**Bench robot arm for microplates**

**Who needs it**
- A firm that leases plate readers, washers and dispensers to laboratories. Its customers want to load 100 plates and walk away. Units change laboratory every few months.
- Price matters: mid-range, below the instrument it feeds. 400 a year.

**What it does**
- Moves single microplates (ANSI/SLAS 1-2004 and 2-2004, 127.76 × 85.48 × 14.35 mm) between racks and an instrument, up to a filled deep-well plate of 0.3 kg.
- Five racks of twenty plates that nest at 13 mm. The basic unit has two; three come as an add-on.
- From the bottom of any rack into the instrument within 20 s, and within 1 mm of the taught place.
- Knows whether it holds a plate.

**What it must fit**
- Instrument nests: plate centres on a circle of 254 mm radius, 45° apart, long side pointing at its centre, 110 to 330 mm above the bench.
- Our racks: flat floor 5 mm thick, centre hole for a 25 mm locator, and a hole for a 6.5 mm pin, 55 mm further out and 49.5 mm to the right seen from the circle's centre. Plates are free at the middle of all sides. Five full racks weigh 150 N.
- C14 mains inlet, 230 V, 45 W; RS-232 for host, instrument and an optional barcode reader.

**Limits**
- 550 × 800 mm on the bench with all racks, 550 mm high, 25 kg.
- No cage: steady push at most 100 N.
- A power cut drops neither plate nor arm.
- 15 to 40 °C. A spilled plate must not reach the electrics.
- One technician services it with hand tools.

The designer's answer:

**Everything lies on one circle**

Racks and nests share a radius of 254 mm, and every plate points at the axis. So I need no wrist and no variable reach: turn, lift and grip are enough. A jointed arm would add two motors to reach places nobody uses. A gantry would have to span the instrument and would not fit in 550 × 800 mm.

I put two racks at the ends of a long, narrow base and three on a curved deck to its left. The right side stays straight for the instrument. The stations span 315°; a turn of 330° leaves 7.5° beyond the last one at each end. The dead sector lies between the far rack and the instrument.

**Height**

A rack floor's top lies 102 mm above the bench. Twenty nested plates reach 102 + 19 × 13 + 14.35 = 363 mm. The arm turns at one height. With a carried microplate's underside at 366 mm there, a deep-well plate 44 mm high would hang down to 337 mm and could not pass over a full rack. So the arm turns 30 mm higher, with the microplate at 396 mm. That takes 294 mm from the bottom plate; I give 300. Stacked up: hub top 122, bumpers 3 + 3, arm beam 62, travel 300, top bridge 8, which is 498 mm. With the belt idler and the cover it comes to 514.5 mm.

**Lift**

I estimate carriage, arm and gripper at 1.3 kg; with a plate, 1.6 kg or 16 N. A screw of 2 mm lead would hold without a brake, but at 88 mm/s it turns at 2,640 rpm, too fast for a small stepper. A toothed belt on a 15-tooth pulley moves 30.48 mm a turn, so the motor runs at 173 rpm. The frame 17 motor gives 35 N at speed. A belt lets the arm fall, so the motor carries a spring-applied brake: 0.25 N m on a 4.85 mm radius holds 51 N.

The carriage runs on two ball bushes on a hardened 12 mm post. If all 16 N hung at the grip centre, 234 mm from the belt, each bush would see 16 × 234 / 30 = 125 N against a rating of 410 N. Plain bushes with a friction of 0.15 would add 37 N under that load; with the weight that makes 53 N, more than the motor's peak of 40. A second post passes through a slotted bronze guide that only stops the arm from swinging, so the distance between posts cannot bind it. Droop at the gripper is about 0.3 mm near the ends of travel, taking the post's ends as hinges.

**Turn**

A sixteenth step of a bare stepper is 0.5 mm at the gripper, half the allowance. A plain planetary gearhead with 15 arcminutes of backlash gives 1.1 mm. Two belt stages, 16 to 48 and 24 to 76 teeth, make 9.5 : 1 and steps of 0.05 mm. One stage would need a pulley 145 mm across, whose flanges would all but touch the pillars on both sides of the spindle. Tooth play of 0.02 mm at each of the four pulleys comes to about 0.4 mm at the gripper.

With arm and plate at full radius and the column's 3.9 kg at 80 mm, inertia is about 0.13 kg m². A ramp to 90°/s in 0.3 s needs 0.7 N m; the drive gives 2.3. The spindle is hollow, because the cables rise through it and twist instead of needing a slip ring. Its bore sets the bearings, 35 × 55 mm and 26 mm between centres. They see some 150 N from the arm, far below their rating of about 10 kN. A slotted disc and an optical sensor check the stations.

**A grip that needs no power**

A spring shuts the fingers and a small linear stepper only opens them. Through the 9 mm lever and the 5.2 mm crank, 12.6 N of spring becomes 10.9 N a finger. I estimate 6 to 8 N after friction. At 6 N the rubber pads need a friction of 0.25 to hold 0.3 kg, and 0.3 with the sensing strip that rests on the plate. On a plate the fingers stop and the motor's screw runs on, so a power cut changes nothing. The pads stand 81 mm apart shut and 93 open, 3.7 mm clear of the plate's flange on each side.

A loose strip under the gripper rests on the plate's ends. Its weight holds a microswitch down; touching a plate lifts it. The plate is gripped with the strip raised 1.5 mm, so the switch shuts again if the plate is missed or dropped.

**Frame, covers and spills**

Racks stand on acetal pads screwed through the deck covers into standoffs on a 10 mm aluminium chassis, so the covers carry no bending load. The two chassis plates weigh about 7 kg. In steel of that thickness they would weigh 20 and break the 25 kg limit. The add-on has its own plate, doweled to the base by two steel bars.

At 400 a year, injection moulds for covers this large would not pay. I thermoform 3 mm ABS and rout the openings; that asks for leaning walls (7° on the decks) and rounded edges. Structural pieces are milled from 6061, which asks for pocket corners a cutter can reach. Brackets are laser-cut and bent, round pieces turned. Motors, belts, pulleys, bearings, supply and switch are bought.

Foam tape seals the base's chassis to its shell. A collar stands 5 mm above the plinth round the column. Alone it would leave a 3 mm gap under the column's cover, so the hub has a turned skirt that reaches 4 mm out beyond the collar and hangs 2 mm below its top. A foam plug closes the spindle's mouth round the loom. The shell under the supply is flame-retardant ABS, and tray, supply and chassis are earthed at one stud.

**Cables, building and service**

One loom is clipped to the electronics tray, rises through the spindle and plugs in above the hub. From there a six-core chain cable hangs in a rolling loop to the carriage. The plugs of grip and lift have different pitches, so they cannot be swapped.

The spindle and turn drive go on the chassis first, then the add-on plate, the wired tray from below, shells and decks. The column is built on the hub, with the slit foam plug pressed in round the loom, the finished arm is lowered over the posts, and the bridge and lift belt follow. Two screws free the rear column cover and four more the front one, for work on the lift. With the base shell off, holes in the tray reach the adjusters of the turn belts. Changing the spindle belt means pulling out the foam plug, lowering the tray and drawing the loom out. The motor belt lies under the deck cover, which comes off only after the arm, the lift motor and the hub, because the hub's skirt is wider than the collar's bore.

**Check against the brief**

- Capacity: met, 100 plates, with 33 mm between a carried microplate and a full stack. Plates that do not nest make stacks of eighteen, 360 mm high, which a deep-well plate still clears.
- Deep-well plates: met on nominal sizes up to 44 mm high. Such a plate hangs down to 367 mm and passes over a full rack with 3 mm to spare. Droop takes 0.3 mm of that, and 0.15 mm more at each of the 19 nestings would take the rest, so full stacks have to be measured before release.
- Nests: met; the plate's underside travels from 97 to 396 mm.
- Time: met by calculation. Two descents and a lift of 3.34 s each, 3.5 s of turn and two grip moves of 0.7 s make 14.9 s, plus ramps.
- Placing within 1 mm: to be tested. There is no encoder, so steps lost in a turn show only at the next slot.
- Power cut: the brake holds the arm with a threefold margin; grip on a wet plate is to be tested.
- Plate detection: met in principle; the switching point is to be tested.
- Push: met when steady. The lift stalls at about 59 N (0.42 N m × 1.15 / 1.7 A on 4.85 mm), plus 16 N of weight going down; the turn's peak of 3.5 N m pushes 42 N at the column's skin and less further out. Impact is to be tested, and so are the ball bushes: a stall against something under the gripper puts at least 59 × 234 / 30 = 460 N on each, above their rating of 410. That rating is for running; unless the maker's static one covers a stall, the lift motor's current must come down or the bushes move further apart. The mains switch cuts all drives but sits among the plugs. So a latching stop button on the near end of the base, within reach of the racks, cuts the 24 V, which also sets the lift's brake; the turn has none, so how far it runs on is to be tested. Releasing the button must move nothing: the controller's software, which isn't in the model yet, has to wait for the host before it homes.
- Rack load: met, about 8 N a pad on average. A whole rack's 30 N on one pad would put 1.4 N/mm² on the ABS over its standoff, which yields near 40. The pad screws' clamping force comes on top, so their torque has to be set for ABS that creeps.
- Rack location: met. On the locator alone a rack's angle would be set by hand, so at all five stations a 6.5 mm rack pin, 55 mm further out and 49.5 mm to the right, takes the place of the screw in the right-hand outer pad. The deck's edge forces one pad of each corner rack inwards, which leaves that corner overhanging; the rack's centre still lies 31 mm inside the line of its pads.
- Size: met, 487 × 708 × 515 mm with the stop button. Mass: met, about 18.5 kg by estimate.
- Power: met; 29 W at the controller is about 34 W at the mains.
- Connections: met, with a C14 inlet, a supply for 85 to 264 V, and RS-232 ports for host, instrument and barcode reader.
- Temperature: to be tested.
- Spills: missed as drawn, and to be tested once guarded. The arm's slot is open. The lift motor and sockets behind it need a splash guard; its shape between the moving parts and the heat it holds in have to be worked out. The hub's skirt and the spindle's plug are there to keep liquid from the turn motor, supply and controller.
- Service: met with hand tools, though both turn belts are slow work.
- Moves between laboratories: not shown. The turn needs a transport lock, and the packing a drop test.
- Price: not costed; parts and labour have to be added up and set against the instrument's price.

The grip motor has a thin margin: 20 N rated, 30 peak, against 16.8 N of spring when open, before friction. Opening is to be tested.

The model that follows still lacks the splash guard and the transport lock. I will not release it until both are in.

design.py (build123d, millimetres) builds the pieces and their assembly, and ends with product, the parts list, where each made piece names the folder of its shop programs. Its other words: bodies: what moves as one, the first standing still; joins: how the copies of a body hold; joints: a tree, each at 0 in the pose drawn; stops: copies that meet at the end of a range; loops: pins that close a linkage; couples: gears, screws, belts and cables; followers: pushed along until they touch; springs: their two ends; cables: drawn only; order: each copy with the way it comes from, and how far; show: about six seconds of the product at work; along: threaded on before the wire is fixed; in_place: wound, tied or threaded where it sits; carries: the load of its use; yearly: how many are made in a year; spec: the ratings, loads, sizes and flows of such a product; turn: leaves its place by turning; drives: what moves each axis; tools: tool points with their payload. Part 1 of 4:

FILE: design.py
import functools
import math

from build123d import *


# ---------------------------------------------------------------- axes
POSE = 216
TURN_RANGE, DEAD_MIDDLE = 330, 67.5  # the dead sector lies between the far rack and the instrument
LIFT, REACH = 300, 254

# ---------------------------------------------------------------- base
BASE_W, BASE_L, BASE_R = 229, 686, 10
WALL = 3  # all formed covers
FOOT_D, FOOT_H, FOOT_SEAT, FOOT_HOLE, HEAD_HOLE = 22, 5, 2.2, 5.5, 10
TRAY_T, PILLAR_L, STANDOFF_L = 2, 60, 12
CHASSIS_T, CHASSIS_INSET = 10, 4.3
TRAY_Z = FOOT_H + WALL
CHASSIS_Z = TRAY_Z + TRAY_T + PILLAR_L
CHASSIS_TOP = CHASSIS_Z + CHASSIS_T
SKIRT_Z, DECK_Z = CHASSIS_TOP - 1, CHASSIS_TOP + STANDOFF_L + WALL
DECK_H, DECK_DRAFT, DECK_EDGE = DECK_Z - SKIRT_Z, 7, 4.5
PLINTH_W, PLINTH_L, PLINTH_R, PLINTH_H, PLINTH_BLEND = BASE_W - 0.2, 318, 42, 14, 2  # the blend at its foot runs out along the deck's sides
COLLAR_R, COLLAR_H, COLLAR_BORE, COLLAR_BLEND = 85, 5, 157, 1
READER_HOLES, READER_HOLE_D = [(89, -167), (97, -198), (89, -228)], 6  # for the barcode reader's bracket; a blind standoff shuts each from below
SHELL_H, SHELL_EDGE = CHASSIS_Z - FOOT_H, 3.6
SHELL_TOP = (113, 335, 102.5, 341.8)  # half width and half length of the tub, then of its end blocks
SHELL_FLOOR = (106.5, 322, 100.5, 340)
SHELL_CORNER, SHELL_CREASE = 4.2, 0.8
TUB_NOOK, SHELL_SIDE, ARC_SIDE = 2, 2.85, 3.05  # inside the tubs
SHELL_ROLL, ARC_ROLL = {30: 0.91, 60: 0.91, 88: 1.02}, {20: 0.93, 45: 0.99, 65: 1, 88: 1.02}  # the sheet's share left at each angle round the rim
LAMP_X, LAMP_Z, LAMP_D, LAMP_HOLE = 78.5, 38, 8.6, 6.4
HALT_X, HALT_D, HALT_HEAD_D, HALT_DEEP, HALT_NUT = -60, 16, 29, 28, (20, 3)  # the stop button, level with the lamp; it ends short of the tray, so the shell can be raised with it
PILLARS = [(x, y) for y in (-280, 0, 280) for x in (-80, 80)]
TRAY_PILLARS = [(55, 175), (-55, -240)]  # hold the tray while the shell is off
RIM_SEAL, RIM_SEAL_SQUEEZE = (3, 4), 1.1  # foam tape round the chassis, pressed by the shell's rim and the link bars, keeps spills out of the tub
VENTS, VENT_L, VENT_W = [(x, y) for y in (-255, 105) for x in range(-40, 41, 10)], 36, 4.5
PORT_WINDOW_W, PORT_WINDOW_Z = 172, 20

# ---------------------------------------------------------------- expansion deck
ARC_R, ARC_X, ARC_CORNER = 372, -117, 15
ARC_FLOOR_R, ARC_FLOOR_SHIFT, ARC_FLOOR_X, ARC_STEP, ARC_EDGE = 368, 20, -120.5, 1.8, 6
NOTCH_Y, NOTCH_W, NOTCH_DEEP, NOTCH_R = 264, 58, 19, 14
ARC_PILLARS = [(-145, -295), (-145, 295), (-305, -105), (-305, 105)]
ARC_WINDOWS, ARC_WINDOW_D = [(-245, -110), (-245, 110)], 85
LINK_Y, LINK_W, LINK_T, LINK_HOLES_X = 90, 30, 4, (-158, -138, -94, -74)  # the bars end between the supply and the board
NOTCH_SEAL, NOTCH_SEAL_X, LINK_GAP = (3, 9), -116.5, 2  # foam tape round each bar fills the shell's notch, and stands out of it as a drip edge
LINK_NOTCH = (LINK_W + 2 * LINK_GAP, LINK_T + LINK_GAP)
LINK_SCREWS = [(x, y) for y in (-LINK_Y, LINK_Y) for x in LINK_HOLES_X]
LINK_DOWELS_X, LINK_END = (-148, -104, -64), 8  # the last, in one bar only, sets the deck's place along the base
LINK_DOWELS = [(x, y) for x in LINK_DOWELS_X for y in (-LINK_Y, LINK_Y)][:-1]

# ---------------------------------------------------------------- rack stations
PAD_D, PAD_T, DISC_T, PAD_SINK, DECK_HOLE = 25, 2, 7, 7.5, 5.2  # the holes leave the decks room to grow
PAD_INNER, PAD_OUTER = (200, 58), (309, 49.5)  # from the axis, and to each side
CORNER, CORNER_PAD = 46.5, (-139, 183)  # the corner stations' angle from the middle one; their pad that the deck's edge displaces
ARC_BEARINGS = (180 + CORNER, 180, 180 - CORNER)
STATION_BEARINGS = (90, *ARC_BEARINGS, 270, 315, 0, 45)  # the last three, on the instrument's side
PIN_D, PIN_H, PIN_THREAD = 6.5, 11, 11


def at_station(bearing, u, v=0):
    a = math.radians(bearing)
    return round(u * math.cos(a) - v * math.sin(a), 1), round(u * math.sin(a) + v * math.cos(a), 1)


BASE_PADS = [(side * v, end * u) for end in (-1, 1) for u, v in (PAD_OUTER, PAD_INNER) for side in (-1, 1)]
BASE_DISCS = [(0, -REACH), (0, REACH)]
BASE_PINS = [at_station(a, PAD_OUTER[0], -PAD_OUTER[1]) for a in (90, 270)]  # each takes the place of a pad's screw
ARC_PINS = [at_station(a, PAD_OUTER[0], -PAD_OUTER[1]) for a in ARC_BEARINGS]
ARC_PADS = [at_station(a, *PAD_OUTER) for a in ARC_BEARINGS] + [(CORNER_PAD[0], end * CORNER_PAD[1]) for end in (-1, 1)] + \
    [p for a in ARC_BEARINGS for side in (-1, 1) if (p := at_station(a, PAD_INNER[0], side * PAD_INNER[1]))[0] < ARC_X]
ARC_DISCS = [at_station(a, REACH) for a in ARC_BEARINGS]
PADS, DISCS, PINS = [p for p in BASE_PADS if p not in BASE_PINS] + ARC_PADS, BASE_DISCS + ARC_DISCS, BASE_PINS + ARC_PINS
STANDOFFS = PADS + DISCS + PINS + READER_HOLES

# ---------------------------------------------------------------- electrics
TRAY_W, TRAY_FRONT, PANEL_Y, PANEL_TOP, PANEL_Z = 184, -300, 331, 66, 42
SUPPLY_AT, SUPPLY_SIZE, SUPPLY_HOLES = (-28, 205), (82, 99, 30), (62, 74)
INLET_X, INLET_CUT = -14, (47.5, 27.5)  # IEC 60320 C14 with switch and fuse
PORTS = [(-66, 31), (-66, 53), (62, PANEL_Z)]  # host, instrument, barcode reader
PORT_CUT, PORT_PITCH = (18.5, 11.4), 25  # passes a DE-9 plug, IEC 60807-3; 2 narrower than the standard's cut-out
EARTH_AT, CHASSIS_EARTH_AT, TERMINAL_T, LOCK_WASHER, NUT_H = (28, 280), (45, 240), 0.8, (4.1, 7.6, 0.9), 3.2
TIES, TIE_BASE, TIE_BORE = [(-70, 60), (62, 100), (82, -60), (61, -66), (61, 5)], (19, 4), 10  # hold the cables on the tray
LOOM_D, TAIL_D, CORE_D = 6, 4, 1.2  # the loom through the spindle, its tails and the arm's cable, and one core
LOOM_BEARING, LOOM_CLIP_R = 240, 80  # where the loom is clipped to the tray
ACCESS_HOLE = 7  # in the tray, under each screw that sets a belt or the sector sensor
BOARD_AT, BOARD_W, BOARD_L, BOARD_T, BOARD_INSET, BOARD_POST = (0, -165), 150, 110, 1.6, 5, 8
BOARD_Z = TRAY_Z + BOARD_POST
BOARD_HOLES = [(x * (BOARD_W / 2 - BOARD_INSET), y * (BOARD_L / 2 - BOARD_INSET)) for y in (-1, 1) for x in (-1, 0, 1)]
BOARD_POSTS = [(BOARD_AT[0] + x, BOARD_AT[1] + y) for x, y in BOARD_HOLES]
SUPPLY_SCREWS = [(SUPPLY_AT[0] + x * SUPPLY_HOLES[0] / 2, SUPPLY_AT[1] + y * SUPPLY_HOLES[1] / 2) for x in (-1, 1) for y in (-1, 1)]
SENSOR_T, SENSOR_EAR, SENSOR_HOLES, SENSOR_BEAM = 7, 3, 19, 14.5  # the beam lies so far ahead of the screws

# ---------------------------------------------------------------- turn drive
GT3 = dict(pitch=3, land=0.38, back=0.89, tooth=(0.87, 0.87, 1.12), groove=(1.76, 1.17), tip=0.25, width=9, flange=1.2, face=10.3, hub=7)  # 3GT: a round tooth that fills its groove to 0.02
MXL = dict(pitch=2.032, land=0.254, back=0.38, tooth=(0.52, 0.3, 0.46), groove=(1.3, 0.68), tip=0.13, width=9.5, flange=1, face=11, hub=6)
MOTOR_TEETH, IDLE_TEETH, PINION_TEETH, WHEEL_TEETH = 16, 48, 24, 76  # 9.5 : 1, 3800 half steps a turn
MOTOR_BELT_TEETH, SPINDLE_BELT_TEETH = 75, 113
MOTOR_BELT_Z, SPINDLE_BELT_Z, TAKE_UP = 88, 41, 4
NEMA23 = dict(side=56.4, length=41, holes=47.14, pilot=38.1, boss=1.6, shaft=6.35, out=21, front=5, rear=14)
NEMA17 = dict(side=42.3, length=40, holes=31, pilot=22, boss=2, shaft=5, out=24, front=8, rear=9)
FLAT = 0.5  # depth of the flats for set screws
NUT_BAR_W, NUT_BAR_T = 10, 4  # each takes two of the turn motor's screws
MAIN_BEARING, COUNTER_BEARING = (35, 55, 10), (8, 22, 7)  # 6907 and 608
HOUSING_Z, HOUSING_H, HOUSING_D, HOUSING_LIP, HOUSING_LIP_D = 58, 44, 66, 3, 48
HOUSING_FLANGE_D, HOUSING_FLANGE_T, HOUSING_PCD = 84, 6, 75
SPACER_L, OUTER_SPACER, INNER_SPACER = 16, (49, 54.8), (35.2, 41)  # bore and outside; faced as a pair
SPACER_COLLAR, SPACER_LEAD = (48.4, 6), 0.8  # the inner one's collar centres it in the outer one until the spindle is in
JOURNAL_PLAY, JOURNAL_LEAD = 0.01, 2  # h6: the spindle slides into both bearings, and its nut clamps their inner rings
LINER = (20, 10, 26, 1)  # in both mouths of the spindle: bore, length, flange, its thickness
CIRCLIP_T, CIRCLIP_GROOVE = 2, (58, 2.15)  # DIN 472, 55 x 2
LOWER_BEARING_Z = HOUSING_Z + HOUSING_LIP
UPPER_BEARING_Z = LOWER_BEARING_Z + MAIN_BEARING[2] + SPACER_L
CIRCLIP_Z = UPPER_BEARING_Z + MAIN_BEARING[2]
SPINDLE_Z, SPINDLE_BORE, SPINDLE_THREAD, SPINDLE_THREAD_L, SPINDLE_RELIEF = 28.5, 22, 30, 8, (27.6, 3)
WHEEL_BORE, WHEEL_HUB_D, WHEEL_PCD, WHEEL_W = 32, 41, 56, GT3["face"] + 2 * GT3["flange"]
WHEEL_Z, WHEEL_TOP = SPINDLE_BELT_Z - WHEEL_W / 2, LOWER_BEARING_Z
SECTOR_Z, SECTOR_ANGLES = WHEEL_Z + WHEEL_W, (60, 180, 290)  # the disc lies on the pulley's upper flange, clear of the belt; its screws fit one way only
SPINDLE_NECK_D, SPINDLE_FLANGE_D, SPINDLE_FLANGE_T, SPINDLE_PILOT, SPINDLE_PILOT_L, HUB_PCD = 40, 58, 7, 30, 5, 47
KEY_W, KEY_L, KEY_SUNK, KEY_Z = 5, 14, 3, 49.5  # DIN 6885 A
NUT_T = 5
SECTOR_R, SECTOR_T, SECTOR_SLOT, SECTOR_HOME, SECTOR_DEEP, SECTOR_BORE = 48, 1, 1.5, 5, 7, WHEEL_HUB_D + 0.1
SECTOR_SENSOR_Y, SECTOR_SENSOR_Z = -(SECTOR_R - SECTOR_DEEP / 2) - SENSOR_BEAM, SECTOR_Z + SECTOR_T / 2
BRACKET_T, BRACKET_W, BRACKET_FOOT, BRACKET_DROP = 3, 28, 25, 38
BRACKET_X, BRACKET_Y = -SENSOR_T / 2, -66
BRACKET_HOLES = [(-17, -7), (-17, 7)]
BLOCK_L, BLOCK_W, BLOCK_H, BLOCK_LIP, BLOCK_LIP_D, BLOCK_SCREWS = 58, 30, 22, 1.9, 17, 44
COUNTER_Z, COUNTER_L, COUNTER_FLAT_L, COUNTER_COLLAR_D, COUNTER_COLLAR_L = 28, 73, 9, 11, 6
COUNTER_SPACER = (18, 21.8)
COUNTER_BEARING_Z = CHASSIS_Z - BLOCK_H + BLOCK_LIP
COUNTER_COLLAR_Z = COUNTER_BEARING_Z + COUNTER_BEARING[2]
BUFFER_D, BUFFER_CORE, BUFFER_H, STOP_PIN_D, STOP_PIN_L = 20, 12, 16, 8, 40
STOP_R = (BUFFER_D + STOP_PIN_D) / 4 / math.sin(math.radians((360 - TURN_RANGE) / 4))
BUFFER_ANGLE = 270

# ---------------------------------------------------------------- column; x runs along the arm
HUB_Z, HUB_T, HUB_R = 112, 10, 77
DRIP_R, DRIP_Z, DRIP_T, DRIP_LIP = 89, 3.5, 1, 1.5  # the hub's skirt, which leads spills out over the collar
HUB_TOP = HUB_Z + HUB_T
DOWEL_D, DOWEL_SLIP, DOWEL_SLOT = 4, 4.03, 1  # the second of two locating holes is a slot
POST_D, POST_X, REAR_POST_X, POST_SEAT = 12, 60, -48, 4
BUMPER_X, BUMPER_D, BUMPER_H = 37, 10, 3
BEAM_Z, BEAM_W, BEAM_H = HUB_TOP + BUMPER_H, 26, 62
BRIDGE_Z, BRIDGE_T = BEAM_Z + BEAM_H + LIFT + BUMPER_H, 8
BRIDGE_TOP = BRIDGE_Z + BRIDGE_T
BRIDGE_FRONT, BRIDGE_NOSE, BRIDGE_NOSE_W = 58, 73, 40
POST_L = BRIDGE_Z - HUB_TOP + 2 * POST_SEAT
COVER_R, COVER_Z, COVER_TOP, COVER_SEAM = 83.5, 117, 514.5, 0.7
COVER_BEVEL_Z, COVER_BEVEL, COVER_CROWN = 505, 42, 1.5  # the crown is the tool's draft
RECESS_MOUTH, RECESS_BACK, RECESS_BACK_W, RECESS_EDGE, SLOT_W, ARCH_Z, ARCH_SLOPE = 43, 51, 57, 4, 50, 489, 28
ARCH_DROP = (18, 4)  # under the arch's crown: where the opening starts to flare, and its corners
DIMPLES_Z, DIMPLE_D, DIMPLE_HOLE = (160, 450), 15, 4
LUG_ANGLE, LUG_W, LUG_H, LUG_IN, LUG_SCREW_R, LUG_LEAD = 85, 28, 12, 62, 70, 10
LUG_PIN, LUG_HOLE = (5, 16, 9, 4), 5.3  # shoulder, its length, head, its height; the upper lugs slide on these screws, 2 each way, and the lower ones are screwed down
LUGS_Z = (HUB_TOP, BRIDGE_Z - (LUG_PIN[1] + LUG_H) / 2)
STAY_X, STAY_W, STAY_T, STAY_FOOT, STAY_PITCH = -73, 36, 3, 17.5, 22
STAY_SCREW_X = STAY_X + 11.5
RISER_CLIPS, CABLE_CLIPS = [(-14, 210), (-14, 290)], [(-12, 420), (13, 325)]  # on the stay, for two cables and for one; the last holds the arm cable's loop
LOOP_HANG = 21  # the arm's cable hangs so far below each of its two clips before it bends into its loop
P_CLIP_W, P_CLIP_T, P_CLIP_BEND, P_CLIP_HOLE, P_CLIP_REACH, P_CLIP_END = 10, 1.2, 1, 4.4, 8, 5  # the screw lies so far beside the cable, and the legs end so far beyond it
CLIP_LEGS, CLIP_WASHER = 2 * P_CLIP_T + 0.2, (3.2, 7, 0.5)
LOOM_SCREW, LOOM_EAR, LOOM_ACCESS = (LOOM_D / 2 + P_CLIP_REACH, 136), 12, 6  # y, z of the clip on the motor bracket's ear; the stay has a hole for the driver
HUB_SOCKET_AT = (10, 36)  # where the arm's cable plugs into the loom
LIFT_TEETH, LIFT_BELT_TEETH = 15, 363  # 30.48 a turn, 0.076 a half step
LIFT_MOTOR_X, LIFT_MOTOR_Z, LIFT_BELT_X = 2, 149, 19.5
LIFT_BRAKE, LIFT_SOCKET, LIFT_SOCKET_UP = (37, 24), (17.4, 6), 4  # on the motor's rear end; the socket is a JST XH of six poles, which the hub's 2 mm plug doesn't fit
BELT_BOSS = 8  # on the carriage; it sets the belt out so far that the brake passes the rear post
CLAMP_Y = -BEAM_W / 2 - BELT_BOSS
LIFT_Y = CLAMP_Y - MXL["back"] - LIFT_TEETH * MXL["pitch"] / math.tau
MOUNT_T, MOUNT_W, MOUNT_FOOT, MOUNT_H = 3, 44, 24, 49
MOUNT_SCREWS = [(19, -42), (19, -9)]
FORK_L, FORK_W, FORK_H, FORK_WINDOW, FORK_SCREWS, AXLE_D = 26, 40, 8, (14, 18), 30, 3
FORK_JACK_X, FORK_RAISED, JACK_L = 8.5, 1.5, 10  # two set screws raise the fork and tension the belt
FORK_Z = BRIDGE_TOP + FORK_RAISED
HOME = LIFT - 1  # the arm turns at this height, where a carried microplate's underside is 396 above the bench; that of a deep-well plate 44 high is 367 and clears twenty nested plates
FLAG_X, FLAG_W, FLAG_T, FLAG_FOOT, FLAG_PITCH = -3, 8, 1, 20, 12
FLAG_UP = BRIDGE_TOP + SENSOR_T / 2 - (BEAM_Z + BEAM_H + HOME)
FLAG_Y = BEAM_W / 2 + FLAG_T / 2
HOME_X = FLAG_X - SENSOR_BEAM

# ---------------------------------------------------------------- carriage and arm; heights from the beam's underside
SKIN_T, SKIN_R, SKIN_PLAY, ARM_ROOT, ARM_TIP = 1, 1, 0.2, 47, 272
ARM_SCREWS_X, ARM_SCREW_EDGE = (71, 166, 258), 4.3
COVER_PINS, COVER_PIN = [(119, 37), (149, 37)], (4, 6, 5.6)  # clinched flush into the cover; diameter, length, head
BEAM_CHAMFER = 0.8
BUSH_D, BUSH_L, BUSH_SEAT = 21, 30, 21.02  # H7; the bushes slide in and are set in retaining compound
CARRIAGE_BACK, CLAMP_BACK, CLAMP_LOW, TAIL_BACK, TAIL_LOW = 30, 9, 38, -40, 48
LAP_X, LAP_L = 76, 30
LAP_SCREWS = [(LAP_X + x, z) for x in (8, 22) for z in (10, BEAM_H - 10)]
LAP_DOWELS = [(LAP_X + 15, 20), (LAP_X + 15, BEAM_H - 20)]
CABLE_WAY_W, CABLE_WAY_DEEP, CABLE_WAY_MOUTH = 11, 1.5, (7, 4.5)  # under the lid
CARRIAGE_CLIP, FLAT_CLIP, FLAT_CLIP_REACH = (-28, 51.5), (20, 52), 9.5  # for the arm's cable, and for its six cores side by side
GUIDE_T, GUIDE_FRONT, GUIDE_BACK, GUIDE_SCREWS_X = 7, -19, -59, (-34, -25)
CLAMP_Z, CLAMP_PITCH, CLAMP_T, CLAMP_L = 50, 15, 3, 24  # the belt's two ends meet under it, with six teeth each
FLAG_Z = BEAM_H - 7
RAIL, WEB, ROOM_BACK, TIP_WALL, ROOM_R = 8.5, 2.7, 111, 4, 3.2
NOSE_X, NOSE_H = 224, 31
NEMA8 = dict(side=20, length=38, holes=16, pilot=15, boss=1.5, nose=(9, 14), rod=(5, 30), collar=(7, 2), stroke=12.7, out=25)  # captive linear stepper; its rod stands out so far with the fingers shut
GRIP_X, GRIP_Y, GRIP_Z = 156, -2.7, 39  # the middle of that motor's face
GRIP_MOUNT_T, GRIP_MOUNT_W, GRIP_MOUNT_FOOT, GRIP_MOUNT_SCREW_X, GRIP_MOUNT_PITCH = 1.5, 25, 20, 16, 18
DRAW_SCREW = (4, 16, 7, 3)  # shoulder, its length, head, its height; it draws the yoke open, and leaves it to the spring to shut
YOKE_D, YOKE_L, YOKE_GUIDE, YOKE_ROOM, YOKE_SPIGOT, YOKE_SLIT, YOKE_PIN = 12, 29, 10, 7.5, (9.8, 2), (2, 10), 25
GIVE = DRAW_SCREW[1] - YOKE_GUIDE
YOKE_X = GRIP_X + NEMA8["out"] + GIVE
SPRING_FREE, SPRING_D, SPRING_WIRE, SPRING_COILS = 57, 12, 1, 14  # 12 N shut, 12.6 N on a plate, 16.8 N open
SPRING_X = GRIP_X + NEMA8["boss"]
SPRING_L = YOKE_X + YOKE_SPIGOT[1] - SPRING_X
SOCKET_AT, SOCKET_SIZE, SOCKET_LUG = (156, 17), (16, 14, 7), 2.5  # joins the arm's cable to grip motor and switch
SWITCH_T, SWITCH_HOLES, SWITCH_FREE, SWITCH_OFFSET, SWITCH_Z = 6.4, 9.5, 8.9, 2.5, 16.4
SWITCH_PAD_X, SWITCH_PAD_Y = 195, 8.8
SWITCH_NUT, SWITCH_PRESSED = (16, 4), 1  # the strip's weight holds the button down by this nut, which is set to let go after 0.6 of lift

# ---------------------------------------------------------------- gripper; x from the grip centre
PLATE_L, PLATE_W, PLATE_T = 33, 84, 5
PLATE_Z = -SKIN_T - PLATE_T
BAR_L, BAR_W, BAR_T, BAR_OUT = 106, 12, 6, 43.5
TONGUE_L, TONGUE_IN = 32, 6
GRIP_SCREWS = [(x, y) for x in (-12.6, 12.6) for y in (-9.5, 9.5)]
SLIDE_W, SLIDE_T, SLIDE_PLAY, SLIDE_SCREWS = 18, 2.5, 0.08, 10
FINGER_L, FINGER_T, FINGER_H = 51, 5, 14
GRIP_PAD_L, GRIP_PAD_H, GRIP_PAD_T = 44, 4, 3  # 81 apart shut, 93 open: a microplate is 85.48 wide at its flange (ANSI/SLAS 1-2004) and 82 to 83 above it
CRANK_D, CRANK_HEAD_D, CRANK_HEAD_T, CRANK_R, CRANK_PIN, CRANK_SQUARE, SWING = 6, 15, 4.6, 5.2, 2.5, 4, 35
CRANK_BUSH = (8, 6, 12, 1)  # outside, length, flange, its thickness
CRANK_Z = -CRANK_BUSH[3] - 0.1 - CRANK_HEAD_T
LEVER_R, LEVER_T, LINK_PLATE_T, LINK_PLATE_W, LINK_HEAD_D, LINK_EYE = 9, 6, 1.5, 6.5, 10, 3.1
LEVER_Z = NOSE_H + CRANK_BUSH[3] + 0.1
STRIP_W, STRIP_T, STRIP_R, STRIP_WAIST, STRIP_Z = 25, 1.2, 4.8, 11, -12.3
STRIP_STEPS = [(53, 0), (57.5, -2), (63.8, -2), (67, -3.9)]  # its lower flats meet the microplate's rim, 127.76 long
# A plate is gripped with the strip lifted past the switching point: the switch stays open while it is held, and shuts if it is missed or dropped.
# It is let go at a taught height, or at the top of the stack as the strip last found it, so it is never pushed through the pads.
TOUCH, CARRY = 3, 1.5  # the strip's travel, and its lift on a held plate
SENSE_X, SENSE_D, SENSE_STEM, SENSE_FLANGE, SENSE_THREAD_L = -45, 6, 4, 13, 8
GUIDE_PIN_X, GUIDE_PIN_D, GUIDE_BUSH = -22, 5, (10, 15)  # runs in two ball bushes, so either end of the strip lifts it
SWITCH_NUT_Z = SWITCH_Z + SWITCH_FREE - SWITCH_PRESSED
STRIP_TOP = STRIP_Z + STRIP_T / 2

# ---------------------------------------------------------------- threads: ISO 261 pitch, ISO 273 clearance
PRESS = 0.02  # a seat for a dowel, bush or bearing is so much smaller than it
PITCH = {2: 0.4, 2.5: 0.45, 3: 0.5, 4: 0.7, 6: 1}
CLEAR = {2: 2.4, 2.5: 2.9, 3: 3.4, 4: 4.5, 6: 6.6}
LOW, HIGH = (Align.CENTER, Align.CENTER, Align.MIN), (Align.CENTER, Align.CENTER, Align.MAX)
UP, DOWN, EAST, WEST, NORTH, SOUTH = (0, 0, 1), (0, 0, -1), (1, 0, 0), (-1, 0, 0), (0, 1, 0), (0, -1, 0)


def polar(r, angle):
    return r * math.cos(math.radians(angle)), r * math.sin(math.radians(angle))


def circle_of(pcd, count=4, start=45):
    return [polar(pcd / 2, start + k * 360 / count) for k in range(count)]


def square_of(pitch, x=0, y=0):
    return [(x + i * pitch / 2, y + j * pitch / 2) for i in (-1, 1) for j in (-1, 1)]


def on(way, level, points):
    """Places on a face that looks along way and lies at level; points are the other two coordinates."""
    k = [abs(v) for v in way].index(1)
    return [Plane((*p[:k], level, *p[k:]), x_dir=(k != 0, k == 0, 0), z_dir=way).location for p in points]


def drill(places, d, depth):
    with Locations(*places):
        Cylinder(d / 2, depth, align=HIGH, mode=Mode.SUBTRACT)


def tap(places, m, depth):
    """A blind thread, with its tap drill two pitches deeper."""
    drill(places, m, depth)
    drill(places, m - PITCH[m], depth + 2 * PITCH[m])


def sink(places, m, head):
    with Locations(*places):
        Cone(m / 2, head / 2, (head - m) / 2, align=HIGH, mode=Mode.SUBTRACT)


def rounded(corners):
    """A sketch through corners (x, y) or (x, y, radius)."""
    with BuildSketch() as sketch:
        turn = sum(a[0] * b[1] - b[0] * a[1] for a, b in zip(corners, corners[1:] + corners[:1]))
        Polygon(*[c[:2] for c in corners][::1 if turn > 0 else -1], align=None)
        for x, y, r in [c for c in corners if len(c) > 2]:
            fillet(sketch.vertices().sort_by_distance((x, y, 0))[0], r)
    return sketch.sketch


def bent(points, t, r):
    """The section of a sheet of thickness t along its middle line, bent at radius r."""
    sides = []
    for side in (1, -1):
        row = []
        for k, p in enumerate(points):
            a = (Vector(*p) - Vector(*points[k - 1])).normalized() if k else None
            b = (Vector(*points[k + 1]) - Vector(*p)).normalized() if k + 1 < len(points) else None
            a, b, end = b if a is None else a, a if b is None else b, a is None or b is None
            q = Vector(*p) + Vector(-a.Y - b.Y, a.X + b.X) * (side * t / 2 / (1 + a.dot(b)))
            row.append((q.X, q.Y) if end else (q.X, q.Y, r if a.cross(b).Z * side > 0 else r + t))
        sides.append(row)
    return rounded(sides[0] + sides[1][::-1])


def spun(profile):
    """Revolves an outline of (radius, z) or (radius, z, fillet) about z."""
    revolve(Plane.XZ * rounded(profile), Axis.Z)


def pitch_radius(teeth, form):
    return teeth * form["pitch"] / math.tau


def centre_distance(n1, n2, teeth, form):
    r1, r2, c = pitch_radius(n1, form), pitch_radius(n2, form), teeth * form["pitch"] / 2
    for _ in range(30):
        a = math.asin((r1 - r2) / c)
        c = (teeth * form["pitch"] - math.pi * (r1 + r2) - 2 * a * (r1 - r2)) / (2 * math.cos(a))
    return c


def meshed(n1, n2, teeth, form, angle):
    """With a groove of the first pulley at angle: how far along the belt a tooth lies, and the second pulley's angle."""
    r1, r2, c = pitch_radius(n1, form), pitch_radius(n2, form), centre_distance(n1, n2, teeth, form)
    a = math.asin((r1 - r2) / c)
    along = (math.pi / 2 - a - math.radians(angle)) * r1 % form["pitch"]
    return along, math.degrees(math.pi / 2 - a - (along - c * math.cos(a)) / r2) % (360 / n2)


SPINDLE_STAGE = (WHEEL_TEETH, PINION_TEETH, SPINDLE_BELT_TEETH, GT3)
MOTOR_STAGE = (IDLE_TEETH, MOTOR_TEETH, MOTOR_BELT_TEETH, GT3)
LIFT_STAGE = (LIFT_TEETH, LIFT_TEETH, LIFT_BELT_TEETH, MXL)
COUNTER_Y, TURN_MOTOR_X = centre_distance(*SPINDLE_STAGE), centre_distance(*MOTOR_STAGE)
IDLER_Z = LIFT_MOTOR_Z + centre_distance(*LIFT_STAGE)
COUNTER_ANGLE = meshed(*SPINDLE_STAGE, POSE - 90)[1] + 90
TURN_MOTOR_SCREWS = square_of(NEMA23["holes"], TURN_MOTOR_X, COUNTER_Y)
NUT_BARS = [(TURN_MOTOR_X, COUNTER_Y + side * NEMA23["holes"] / 2) for side in (-1, 1)]
NUT_BAR_HOLES = [(side * NEMA23["holes"] / 2, 0) for side in (-1, 1)]
SECTOR_HOLES = [polar(WHEEL_PCD / 2, angle) for angle in SECTOR_ANGLES]
LOOM_STUD = at_station(LOOM_BEARING, LOOM_CLIP_R, -LOOM_D / 2 - P_CLIP_REACH)
BLOCK_HOLES = [(side * BLOCK_SCREWS / 2, COUNTER_Y) for side in (-1, 1)]
BRACKET_SCREWS = [(BRACKET_X + x, BRACKET_Y + y) for x, y in BRACKET_HOLES]
POSTS = [(POST_X, 0), (REAR_POST_X, 0)]
LUG_SCREWS = [polar(LUG_SCREW_R, side * LUG_ANGLE) for side in (-1, 1)]
STAY_SCREWS = [(STAY_SCREW_X, side * STAY_PITCH / 2) for side in (-1, 1)]
STAY_TOP_SCREWS = [(side * STAY_PITCH / 2, BRIDGE_T / 2) for side in (-1, 1)]
FORK_HOLES = [(LIFT_BELT_X, LIFT_Y + side * FORK_SCREWS / 2) for side in (-1, 1)]
FORK_JACKS = [(side * FORK_JACK_X, -side * FORK_SCREWS / 2) for side in (-1, 1)]
HOME_SCREWS = [(HOME_X, FLAG_Y + side * SENSOR_HOLES / 2) for side in (-1, 1)]
HUB_DOWEL, STOP_PIN_AT = polar(HUB_PCD / 2, 180), polar(STOP_R, BUFFER_ANGLE - DEAD_MIDDLE)
ARM_SCREWS = [(x, z) for x in ARM_SCREWS_X for z in (ARM_SCREW_EDGE, BEAM_H - ARM_SCREW_EDGE)]
CLAMP_SCREWS = [(LIFT_BELT_X + side * CLAMP_PITCH / 2, CLAMP_Z) for side in (-1, 1)]
FLAG_SCREWS = [(FLAG_X + side * FLAG_PITCH / 2, FLAG_Z) for side in (-1, 1)]
SWITCH_AT = (REACH + SENSE_X, SWITCH_Z)
SWITCH_SCREWS = [(SWITCH_AT[0] + side * SWITCH_HOLES / 2, SWITCH_AT[1]) for side in (-1, 1)]
GRIP_MOUNT_SCREWS = [(GRIP_X + GRIP_MOUNT_SCREW_X, GRIP_Z + side * GRIP_MOUNT_PITCH / 2) for side in (-1, 1)]
GRIPPER_SCREWS = [(REACH + x, y) for x, y in GRIP_SCREWS]
LEVER_PIN = (REACH + polar(LEVER_R, SWING - 90)[0], polar(LEVER_R, SWING - 90)[1])
LINK_PIN = (YOKE_X + YOKE_PIN, GRIP_Y)
LINK_PLATE_L = math.dist(LEVER_PIN, LINK_PIN)
STROKE = 2 * LEVER_R * math.sin(math.radians(SWING))
FINGER_TRAVEL = 2 * CRANK_R * math.sin(math.radians(SWING))
SHELL_LEAN = (SHELL_TOP[3] - SHELL_FLOOR[3]) / (SHELL_H - WALL)
LAMP_AT = (LAMP_X, -SHELL_FLOOR[3] - SHELL_LEAN * (LAMP_Z - FOOT_H), LAMP_Z - FOOT_H)  # on the shell
LAMP_WAY = (0, -1, -SHELL_LEAN)
HALT_AT = (HALT_X, *LAMP_AT[1:])


# ================================================================ covers of the base

def drafted(outline, z0, z1, edge):
    """A deck's body: its outline at z0, drawn up to z1, with a round top edge."""
    with BuildPart() as body:
        extrude(Plane.XY.offset(z0) * outline, z1 - z0, dir=UP, taper=DECK_DRAFT)
        fillet(body.edges().group_by(Axis.Z)[-1], edge)
    return body.part


def set_in(inset, z):
    """How far a deck's side lies inside its foot line, at height z and inset under the skin."""
    return inset / math.cos(math.radians(DECK_DRAFT)) + z * math.tan(math.radians(DECK_DRAFT))


def slab(w, l, r, by=0):
    with BuildSketch() as sketch:
        RectangleRounded(w - 2 * by, l - 2 * by, r - by)
    return sketch.sketch


def deck_body(inset=0, low=0):
    """Deck, plinth and collar, inset under the skin, from z = low."""
    by, plinth = set_in(inset, low), DECK_H + PLINTH_H - inset
    with BuildPart() as body:
        add(drafted(slab(BASE_W, BASE_L, BASE_R, by), low, DECK_H - inset, DECK_EDGE - inset))
        add(drafted(slab(PLINTH_W, PLINTH_L, PLINTH_R, by), low, plinth, DECK_EDGE - inset))
        fillet(body.edges().filter_by(Axis.X).filter_by_position(Axis.Z, DECK_H - inset - 0.1, DECK_H - inset + 0.1).sort_by(Axis.Y)[1:-1], PLINTH_BLEND + inset)
        r = COLLAR_R - 0.9 * inset
        spun([(0, plinth - 1), (r, plinth - 1), (r - 0.6, plinth + COLLAR_H, DECK_EDGE - inset), (0, plinth + COLLAR_H)])
        fillet(body.edges(Select.NEW), COLLAR_BLEND + inset)
    return body.part


def make_deck_cover():
    with BuildPart() as cover:
        add(deck_body())
        add(deck_body(WALL, -1), mode=Mode.SUBTRACT)
        drill(on(UP, DECK_H + PLINTH_H + COLLAR_H, [(0, 0)]), COLLAR_BORE, 2 * WALL)
        drill(on(UP, DECK_H, BASE_PADS + BASE_DISCS), DECK_HOLE, WALL)
        drill(on(UP, DECK_H, READER_HOLES), READER_HOLE_D, WALL)
    return cover.part


def segment(r, x, corner, notch_by=None):
    """The expansion deck's outline: the part of a circle left of x; its cover has three finger notches."""
    with BuildSketch() as sketch:
        Circle(r)
        with Locations((x, 0)):
            Rectangle(2 * r, 3 * r, align=(Align.MIN, Align.CENTER), mode=Mode.SUBTRACT)
        fillet([v for v in sketch.vertices() if abs(v.X - x) < 0.01], corner)
        if notch_by is not None:
            deep = NOTCH_DEEP + notch_by * (math.hypot(1, 2 * NOTCH_DEEP / NOTCH_W) - 1)
            half = deep * NOTCH_W / 2 / NOTCH_DEEP
            for y in (-NOTCH_Y, 0, NOTCH_Y):
                Polygon((x - deep, y), (x + deep, y - 2 * half), (x + deep, y + 2 * half), align=None, mode=Mode.SUBTRACT)
                fillet(sketch.vertices().sort_by_distance((x - deep, y, 0))[0], NOTCH_R + notch_by)
                for side in (-1, 1):
                    fillet(sketch.vertices().sort_by_distance((x, y + side * half, 0))[0], NOTCH_R - notch_by)
    return sketch.sketch


def arc_body(inset=0, low=0):
    by = set_in(inset, low)
    return drafted(segment(ARC_R - by, ARC_X - by, ARC_CORNER - by, by), low, DECK_H - inset, DECK_EDGE - inset)


def make_expansion_cover():
    with BuildPart() as cover:
        add(arc_body())
        add(arc_body(WALL, -1), mode=Mode.SUBTRACT)
        drill(on(UP, DECK_H, ARC_PADS + ARC_DISCS + ARC_PINS), DECK_HOLE, WALL)
    return cover.part


def between(floor, top, z):
    return [a + (b - a) * z / (SHELL_H - WALL) for a, b in zip(floor, top)]


def shell_outline(z, inset):
    w, l, block_w, block_l = (v - inset for v in between(SHELL_FLOOR, SHELL_TOP, z))
    corner = max(SHELL_CORNER - inset, TUB_NOOK)
    quarter = [(w, l, corner), (block_w, l, SHELL_CREASE + 1.1 * inset), (block_w, block_l, corner)]
    half = quarter + [(-x, y, r) for x, y, r in quarter[::-1]]
    return rounded(half + [(-x, -y, r) for x, y, r in half])


def arc_shell_outline(z, inset):
    r, x, shift = between((ARC_FLOOR_R, ARC_FLOOR_X, ARC_FLOOR_SHIFT), (ARC_R - ARC_STEP, ARC_X - ARC_STEP, 0), z)
    return Pos(shift, 0) * segment(r - inset, x - shift - inset, ARC_CORNER + 2 - inset)


def tub_body(outline, edge, inset=0, floor=0, top=SHELL_H):
    with BuildPart() as body:
        loft([Plane.XY.offset(z) * outline(z, inset) for z in (floor, top)], ruled=True)
        fillet(body.edges().group_by(Axis.Z)[0], max(edge - inset, TUB_NOOK - 0.2))
    return body.part


def tub(outline, edge, rim, side, thinned):
    """A formed tub whose sheet rolls over into a narrow rim, just outside the chassis' lower edge; side is its wall, measured level."""
    under = SHELL_H - WALL
    roll = [Plane.XY.offset(under + polar(left * WALL, a)[1]) * outline(under, polar(left * side, a)[0]) for a, left in thinned.items()]
    with BuildPart() as shell:
        extrude(Plane.XY.offset(under) * offset(rim, 20), WALL, dir=UP)
        add(tub_body(outline, edge, 0, 0, SHELL_H - 1))
        add(tub_body(outline, edge, side, WALL, SHELL_H + 1), mode=Mode.SUBTRACT)
        loft([Plane.XY.offset(under - 1) * outline(under - 1, side + 0.5), *roll], ruled=True, mode=Mode.SUBTRACT)
        extrude(Plane.XY.offset(-1) * rim, SHELL_H + 2, dir=UP, mode=Mode.INTERSECT)
    return shell.part


def link_notches(x):
    with Locations((x, -LINK_Y, SHELL_H), (x, LINK_Y, SHELL_H)):
        Box(30, LINK_NOTCH[0], 2 * LINK_NOTCH[1], mode=Mode.SUBTRACT)


def make_base_shell():
    with BuildPart() as shell:
        add(tub(shell_outline, SHELL_EDGE, slab(BASE_W, BASE_L, BASE_R - 3), SHELL_SIDE, SHELL_ROLL))
        link_notches(-BASE_W / 2)
        with Locations((0, BASE_L / 2, PORT_WINDOW_Z - FOOT_H)):
            Box(PORT_WINDOW_W, 20, SHELL_H, align=LOW, mode=Mode.SUBTRACT)
        drill(on(UP, WALL, PILLARS), FOOT_HOLE, WALL)
        drill(on(UP, WALL, SUPPLY_SCREWS + TRAY_PILLARS), HEAD_HOLE, WALL)
        with BuildSketch():
            with Locations(*VENTS):
                SlotOverall(VENT_L, VENT_W, rotation=90)
        extrude(amount=WALL, mode=Mode.SUBTRACT)
        with Locations(Plane(LAMP_AT, z_dir=LAMP_WAY)):
            Cylinder(LAMP_HOLE / 2, 4 * WALL, mode=Mode.SUBTRACT)
        with Locations(Plane(HALT_AT, z_dir=LAMP_WAY)):
            Cylinder(HALT_D / 2 + 0.2, 4 * WALL, mode=Mode.SUBTRACT)
    return shell.part


def make_expansion_shell():
    with BuildPart() as shell:
        add(tub(arc_shell_outline, ARC_EDGE, segment(ARC_R, ARC_X, ARC_CORNER), ARC_SIDE, ARC_ROLL))
        link_notches(ARC_X)
        drill(on(UP, WALL, ARC_PILLARS), FOOT_HOLE, WALL)
    return shell.part


# ================================================================ chassis and rack stations

def chassis_outline(out=0):
    return slab(BASE_W, BASE_L, BASE_R + 1.5, CHASSIS_INSET - out)


def make_chassis():
    with BuildPart() as chassis:
        with BuildSketch():
            add(chassis_outline())
            Circle(HOUSING_D / 2, mode=Mode.SUBTRACT)
            with Locations((0, COUNTER_Y)):
                SlotCenterToCenter(TAKE_UP, 15, rotation=90, mode=Mode.SUBTRACT)
            with Locations((TURN_MOTOR_X, COUNTER_Y)):
                SlotCenterToCenter(TAKE_UP, NEMA23["pilot"] + 0.4, mode=Mode.SUBTRACT)
            with Locations(*TURN_MOTOR_SCREWS):
                SlotCenterToCenter(TAKE_UP, CLEAR[4], mode=Mode.SUBTRACT)
        extrude(amount=CHASSIS_T)
        drill(on(UP, CHASSIS_T, BASE_PADS + BASE_DISCS + READER_HOLES + PILLARS + TRAY_PILLARS + circle_of(HOUSING_PCD) + BLOCK_HOLES + BRACKET_SCREWS + [CHASSIS_EARTH_AT]
                 + [p for p in LINK_SCREWS if p[0] > ARC_X]), 4, CHASSIS_T)
        drill(on(UP, CHASSIS_T, [polar(STOP_R, BUFFER_ANGLE)]), 6, CHASSIS_T)
        drill(on(UP, CHASSIS_T, [p for p in LINK_DOWELS if p[0] > ARC_X]), DOWEL_D - PRESS, CHASSIS_T)
    return chassis.part


def make_expansion_chassis():
    by = CHASSIS_INSET + 0.5
    with BuildPart() as chassis:
        with BuildSketch():
            add(segment(ARC_R - by, ARC_X - by, ARC_CORNER - by, by))
            with Locations(*ARC_WINDOWS):
                Circle(ARC_WINDOW_D / 2, mode=Mode.SUBTRACT)
        extrude(amount=CHASSIS_T)
        drill(on(UP, CHASSIS_T, ARC_PADS + ARC_DISCS + ARC_PINS + ARC_PILLARS + [p for p in LINK_SCREWS if p[0] < ARC_X]), 4, CHASSIS_T)
        drill(on(UP, CHASSIS_T, [p for p in LINK_DOWELS if p[0] < ARC_X]), DOWEL_D - PRESS, CHASSIS_T)
    return chassis.part


LINK_X = (LINK_HOLES_X[0] + LINK_DOWELS_X[-1]) / 2
LINK_SLOT = (LINK_DOWELS_X[-1] - LINK_X, 0)


def make_link_bar():
    with BuildPart() as bar:
        with BuildSketch():
            RectangleRounded(LINK_DOWELS_X[-1] - LINK_HOLES_X[0] + 2 * LINK_END, LINK_W, 4)
            with Locations(LINK_SLOT):
                SlotCenterToCenter(DOWEL_SLOT, DOWEL_SLIP, mode=Mode.SUBTRACT)
        extrude(amount=LINK_T)
        drill(on(UP, LINK_T, [(x - LINK_X, 0) for x in LINK_HOLES_X]), CLEAR[4] + 0.5, LINK_T)
        drill(on(UP, LINK_T, [(x - LINK_X, 0) for x in LINK_DOWELS_X[:-1]]), DOWEL_SLIP, LINK_T)
    return bar.part


PAD_EDGE, DISC_EDGE = 0.4, 0.8


def pad_profile(t, edge):
    return [(PAD_D / 2, 0), (PAD_D / 2, t - edge), (PAD_D / 2 - edge, t)]


def pad(t, edge):
    with BuildPart() as part:
        spun([(CLEAR[4] / 2, 0), *pad_profile(t, edge), (CLEAR[4] / 2, t)])
        sink(on(UP, t, [(0, 0)]), 4, PAD_SINK)
    return part.part


def make_rack_pad():
    return pad(PAD_T, PAD_EDGE)


def make_locating_disc():
    return pad(DISC_T, DISC_EDGE)


PIN_NOSE_R, PIN_NOSE_L, PIN_NECK_D, PIN_NECK = 1.2, 5.5, 3.1, 4
PIN_TOMMY_D, PIN_TOMMY_Z = 2, 3


def make_rack_pin():
    """z = 0 is the pad's top; its cone seats in the pad's countersink."""
    r, neck = PIN_D / 2, PIN_NECK_D / 2
    with BuildPart() as pin:
        with BuildSketch(Plane.XZ):
            with BuildLine():
                Polyline((PIN_NOSE_R, PIN_H), (0, PIN_H), (0, -PIN_THREAD), (1.5, -PIN_THREAD), (2, 0.5 - PIN_THREAD), (2, -PIN_NECK),
                         (neck, -PIN_NECK), (neck, neck - PAD_SINK / 2), (r, r - PAD_SINK / 2), (r, PIN_H - PIN_NOSE_L))
                TangentArc((r, PIN_H - PIN_NOSE_L), (PIN_NOSE_R, PIN_H), tangent=(0, 1))
            make_face()
        revolve(axis=Axis.Z)
        drill(on(EAST, r, [(0, PIN_TOMMY_Z)]), PIN_TOMMY_D, PIN_D)
    return pin.part


def make_tray():
    """The floor for the electrics, with the connector panel bent up at its far end."""
    with BuildPart() as tray:
        section = bent([(TRAY_FRONT, TRAY_T / 2), (PANEL_Y - TRAY_T / 2, TRAY_T / 2), (PANEL_Y - TRAY_T / 2, PANEL_TOP - TRAY_Z)], TRAY_T, TRAY_T)
        extrude(Plane.YZ * section, TRAY_W / 2, both=True)
        fillet(tray.edges().filter_by(Axis.Z).group_by(Axis.Y)[0], 6)
        fillet(tray.edges().filter_by(Axis.Y).group_by(Axis.Z)[-1], 3)
        drill(on(UP, TRAY_T, PILLARS + TRAY_PILLARS), CLEAR[4] + 0.3, TRAY_T)
        drill(on(UP, TRAY_T, TURN_MOTOR_SCREWS + BLOCK_HOLES + BRACKET_SCREWS), ACCESS_HOLE, TRAY_T)
        drill(on(UP, TRAY_T, SUPPLY_SCREWS), CLEAR[3] + 0.2, TRAY_T)
        drill(on(UP, TRAY_T, BOARD_POSTS), 4.2, TRAY_T)
        drill(on(UP, TRAY_T, [EARTH_AT, LOOM_STUD]), 4, TRAY_T)
        with BuildSketch():
            with Locations(*VENTS):
                SlotOverall(VENT_L, VENT_W, rotation=90)
        extrude(amount=TRAY_T, mode=Mode.SUBTRACT)
        with BuildSketch(Plane.XZ.offset(-PANEL_Y)):
            with Locations((INLET_X, PANEL_Z - TRAY_Z)):
                RectangleRounded(*INLET_CUT, 1.5)
            with Locations(*[(x, z - TRAY_Z) for x, z in PORTS]):
                RectangleRounded(*PORT_CUT, 2.5)
                with GridLocations(PORT_PITCH, 0, 2, 1):
                    Circle(3.2 / 2)
        extrude(amount=TRAY_T, mode=Mode.SUBTRACT)
    return tray.part


def make_controller_board():
    with BuildPart() as board:
        Box(BOARD_W, BOARD_L, BOARD_T, align=LOW)
        drill(on(UP, BOARD_T, BOARD_HOLES), 3.2, BOARD_T)
    return board.part


# ================================================================ turn drive

def housing_profiles():
    """Outside and bore, each from the top down; z = 0 is the face that sits on the chassis."""
    low, r, bore = HOUSING_Z - CHASSIS_TOP, HOUSING_D / 2 - 0.02, (MAIN_BEARING[1] - PRESS) / 2
    top, lip = low + HOUSING_H, low + HOUSING_LIP
    outside = [(r - 0.5, top), (r, top - 0.5), (r, HOUSING_FLANGE_T), (HOUSING_FLANGE_D / 2, HOUSING_FLANGE_T), (HOUSING_FLANGE_D / 2, 0), (r, 0), (r, low + 1), (r - 1, low)]
    inside = [(bore + 0.6, top), (bore, top - 0.6), (bore, lip), (HOUSING_LIP_D / 2, lip), (HOUSING_LIP_D / 2, low)]
    return outside, inside


def make_spindle_housing():
    outside, inside = housing_profiles()
    with BuildPart() as housing:
        spun(outside + inside[::-1])
        drill(on(UP, CIRCLIP_Z - CHASSIS_TOP + CIRCLIP_GROOVE[1], [(0, 0)]), *CIRCLIP_GROOVE)
        drill(on(UP, HOUSING_FLANGE_T, circle_of(HOUSING_PCD)), CLEAR[4], HOUSING_FLANGE_T)
    return housing.part


def make_outer_spacer():
    return ring(*OUTER_SPACER, SPACER_L)


def inner_spacer_profiles():
    """Outside and bore, each from the bottom up."""
    (bore, r), collar, low, lead = [d / 2 for d in INNER_SPACER], SPACER_COLLAR[0] / 2, (SPACER_L - SPACER_COLLAR[1]) / 2, SPACER_LEAD
    outside, inside = [(r, 0), (r, low), (collar - lead, low), (collar, low + lead)], [(bore + lead, 0), (bore, lead)]
    return [half + [(x, SPACER_L - z) for x, z in half[::-1]] for half in (outside, inside)]

def make_inner_spacer():
    outside, inside = inner_spacer_profiles()
    with BuildPart() as spacer:
        spun(outside + inside[::-1])
    return spacer.part


def spindle_profile():
    """The outside from the bottom up; z = 0 is the face that carries the hub."""
    thread, seat, journal, pilot = SPINDLE_THREAD / 2, WHEEL_BORE / 2 - 0.01, (MAIN_BEARING[0] - JOURNAL_PLAY) / 2, SPINDLE_PILOT / 2 - 0.015
    step, flange = SPINDLE_Z + SPINDLE_THREAD_L + SPINDLE_RELIEF[1], HUB_Z - SPINDLE_FLANGE_T
    rows = [(thread - 1, SPINDLE_Z), (thread, SPINDLE_Z + 1), (thread, step), (seat - 0.5, step), (seat, step + 0.5), (seat, WHEEL_TOP),
            (journal, WHEEL_TOP + JOURNAL_LEAD), (journal, CIRCLIP_Z), (SPINDLE_NECK_D / 2, CIRCLIP_Z), (SPINDLE_NECK_D / 2, flange),
            (SPINDLE_FLANGE_D / 2, flange), (SPINDLE_FLANGE_D / 2, HUB_Z), (pilot, HUB_Z), (pilot, HUB_Z + SPINDLE_PILOT_L - 0.6), (pilot - 0.6, HUB_Z + SPINDLE_PILOT_L)]
    return [(r, z - HUB_Z) for r, z in rows]


def make_spindle():
    outside, bore, relief = spindle_profile(), SPINDLE_BORE / 2, SPINDLE_Z + SPINDLE_THREAD_L - HUB_Z
    low, top = outside[0][1], outside[-1][1]
    with BuildPart() as spindle:
        spun(outside + [(bore + 1, top), (bore, top - 1), (bore, low + 1), (bore + 1, low)])  # the loom passes through
        with BuildSketch(Plane.XY.offset(relief)):
            Circle(SPINDLE_THREAD / 2 + 1)
            Circle(SPINDLE_RELIEF[0] / 2, mode=Mode.SUBTRACT)
        extrude(amount=SPINDLE_RELIEF[1], mode=Mode.SUBTRACT)
        with BuildSketch(Plane.YZ.offset(WHEEL_BORE / 2 - KEY_SUNK)):
            with Locations((0, KEY_Z - HUB_Z)):
                SlotOverall(KEY_L, KEY_W, rotation=90)
        extrude(amount=KEY_W, mode=Mode.SUBTRACT)
        drill(on(UP, 0, circle_of(HUB_PCD)), 4, SPINDLE_FLANGE_T)
        drill(on(UP, 0, [HUB_DOWEL]), DOWEL_D - PRESS, SPINDLE_FLANGE_T)
    return spindle.part


def make_sector_disc():
    """One slot for each station; the wide one is home."""
    with BuildPart() as disc:
        with BuildSketch():
            Circle(SECTOR_R)
            Circle(SECTOR_BORE / 2, mode=Mode.SUBTRACT)
            for k, bearing in enumerate(STATION_BEARINGS):
                with PolarLocations(SECTOR_R, 1, 270 - bearing):  # the sensor lies at 270
                    Rectangle(2 * SECTOR_DEEP, SECTOR_SLOT if k else SECTOR_HOME, mode=Mode.SUBTRACT)
        extrude(amount=SECTOR_T)
        drill(on(UP, SECTOR_T, SECTOR_HOLES), CLEAR[3], SECTOR_T)
    return disc.part


SECTOR_SCREWS = [(SECTOR_SENSOR_Y, SECTOR_SENSOR_Z + side * SENSOR_HOLES / 2) for side in (-1, 1)]


def make_sensor_bracket():
    t = BRACKET_T
    with BuildPart() as bracket:
        extrude(Plane.XZ * bent([(-BRACKET_FOOT, -t / 2), (-t / 2, -t / 2), (-t / 2, -BRACKET_DROP)], t, t), BRACKET_W / 2, both=True)
        with BuildSketch(Plane.XY.offset(-t)):
            with Locations(*BRACKET_HOLES):
                SlotCenterToCenter(2, CLEAR[4])  # sets the stations' angle
        extrude(amount=t, mode=Mode.SUBTRACT)
        drill(on(EAST, 0, [(y - BRACKET_Y, z - CHASSIS_Z) for y, z in SECTOR_SCREWS]), 3, t)
    return bracket.part


def make_nut_bar():
    with BuildPart() as bar:
        with BuildSketch():
            SlotCenterToCenter(NEMA23["holes"], NUT_BAR_W)
        extrude(amount=NUT_BAR_T)
        drill(on(UP, NUT_BAR_T, NUT_BAR_HOLES), 4, NUT_BAR_T)
    return bar.part


def make_counter_block():
    with BuildPart() as block:
        with BuildSketch():
            RectangleRounded(BLOCK_L, BLOCK_W, 5)
            with GridLocations(BLOCK_SCREWS, 0, 2, 1):
                SlotCenterToCenter(TAKE_UP, CLEAR[4] + 1, rotation=90, mode=Mode.SUBTRACT)
        extrude(amount=BLOCK_H)
        drill(on(UP, BLOCK_H, [(0, 0)]), BLOCK_LIP_D, BLOCK_H)
        drill(on(UP, BLOCK_H, [(0, 0)]), COUNTER_BEARING[1] + PRESS / 2, BLOCK_H - BLOCK_LIP)  # H7; the chassis shuts the bearings in
        sink(on(UP, BLOCK_H, [(0, 0)]), COUNTER_BEARING[1] - 1, COUNTER_BEARING[1] + 0.6)
    return block.part


def make_counter_spacer():
    return ring(*COUNTER_SPACER, COUNTER_COLLAR_L)


def countershaft_profile():
    """From the bottom up: an end for a pulley, a seat m5 for a bearing, the collar, and the same again."""
    end, seat, collar, wide = (COUNTER_BEARING[0] - PRESS) / 2, (COUNTER_BEARING[0] + 0.008) / 2, COUNTER_COLLAR_D / 2, COUNTER_BEARING[2]
    low = COUNTER_COLLAR_Z - COUNTER_Z
    high = low + COUNTER_COLLAR_L
    return [(end - 0.5, 0), (end, 0.5), (end, low - wide - 1), (seat, low - wide), (seat, low), (collar, low),
            (collar, high), (seat, high), (seat, high + wide), (end, high + wide + 1), (end, COUNTER_L - 0.5), (end - 0.5, COUNTER_L)]


def make_countershaft():
    with BuildPart() as shaft:
        spun([(0, 0), *countershaft_profile(), (0, COUNTER_L)])
        with Locations(*[(COUNTER_BEARING[0] / 2, 0, z) for z in (0, COUNTER_L)]):
            Box(2 * FLAT, COUNTER_BEARING[0], 2 * COUNTER_FLAT_L, mode=Mode.SUBTRACT)
    return shaft.part


# ================================================================ column

POST_SEAT_D = POST_D + 0.02


def post_seats(way, level):
    drill(on(way, level, POSTS), CLEAR[6], HUB_T)
    drill(on(way, level, POSTS), POST_SEAT_D, POST_SEAT)


def make_hub():
    with BuildPart() as hub:
        Cylinder(HUB_R, HUB_T, align=LOW)
        spun([(HUB_R - 1, DRIP_Z), (HUB_R - 1, DRIP_Z + DRIP_T), (DRIP_R, DRIP_Z + DRIP_T), (DRIP_R, 0), (DRIP_R - DRIP_LIP, 0), (DRIP_R - DRIP_LIP, DRIP_Z)])
        Hole(SPINDLE_PILOT / 2)
        post_seats(UP, HUB_T)
        drill(on(UP, HUB_T, circle_of(HUB_PCD)), CLEAR[4], HUB_T)
        drill(on(UP, HUB_T, circle_of(HUB_PCD)), 8, 4.5)
        with BuildSketch():
            with Locations(HUB_DOWEL):
                SlotCenterToCenter(DOWEL_SLOT, DOWEL_SLIP)
        extrude(amount=HUB_T, mode=Mode.SUBTRACT)
        drill(on(UP, HUB_T, [STOP_PIN_AT]), STOP_PIN_D - PRESS, HUB_T)
        drill(on(UP, HUB_T, MOUNT_SCREWS + LUG_SCREWS + STAY_SCREWS), 4, HUB_T)
        tap(on(UP, HUB_T, [HUB_SOCKET_AT]), 2.5, 7)
    return hub.part


POST_THREAD, POST_CHAMFER = 14, 0.6


def make_post():
    with BuildPart() as post:
        Cylinder(POST_D / 2, POST_L, align=LOW)
        chamfer(post.edges().filter_by(GeomType.CIRCLE), POST_CHAMFER)
        tap(on(UP, POST_L, [(0, 0)]) + on(DOWN, 0, [(0, 0)]), 6, POST_THREAD)
    return post.part
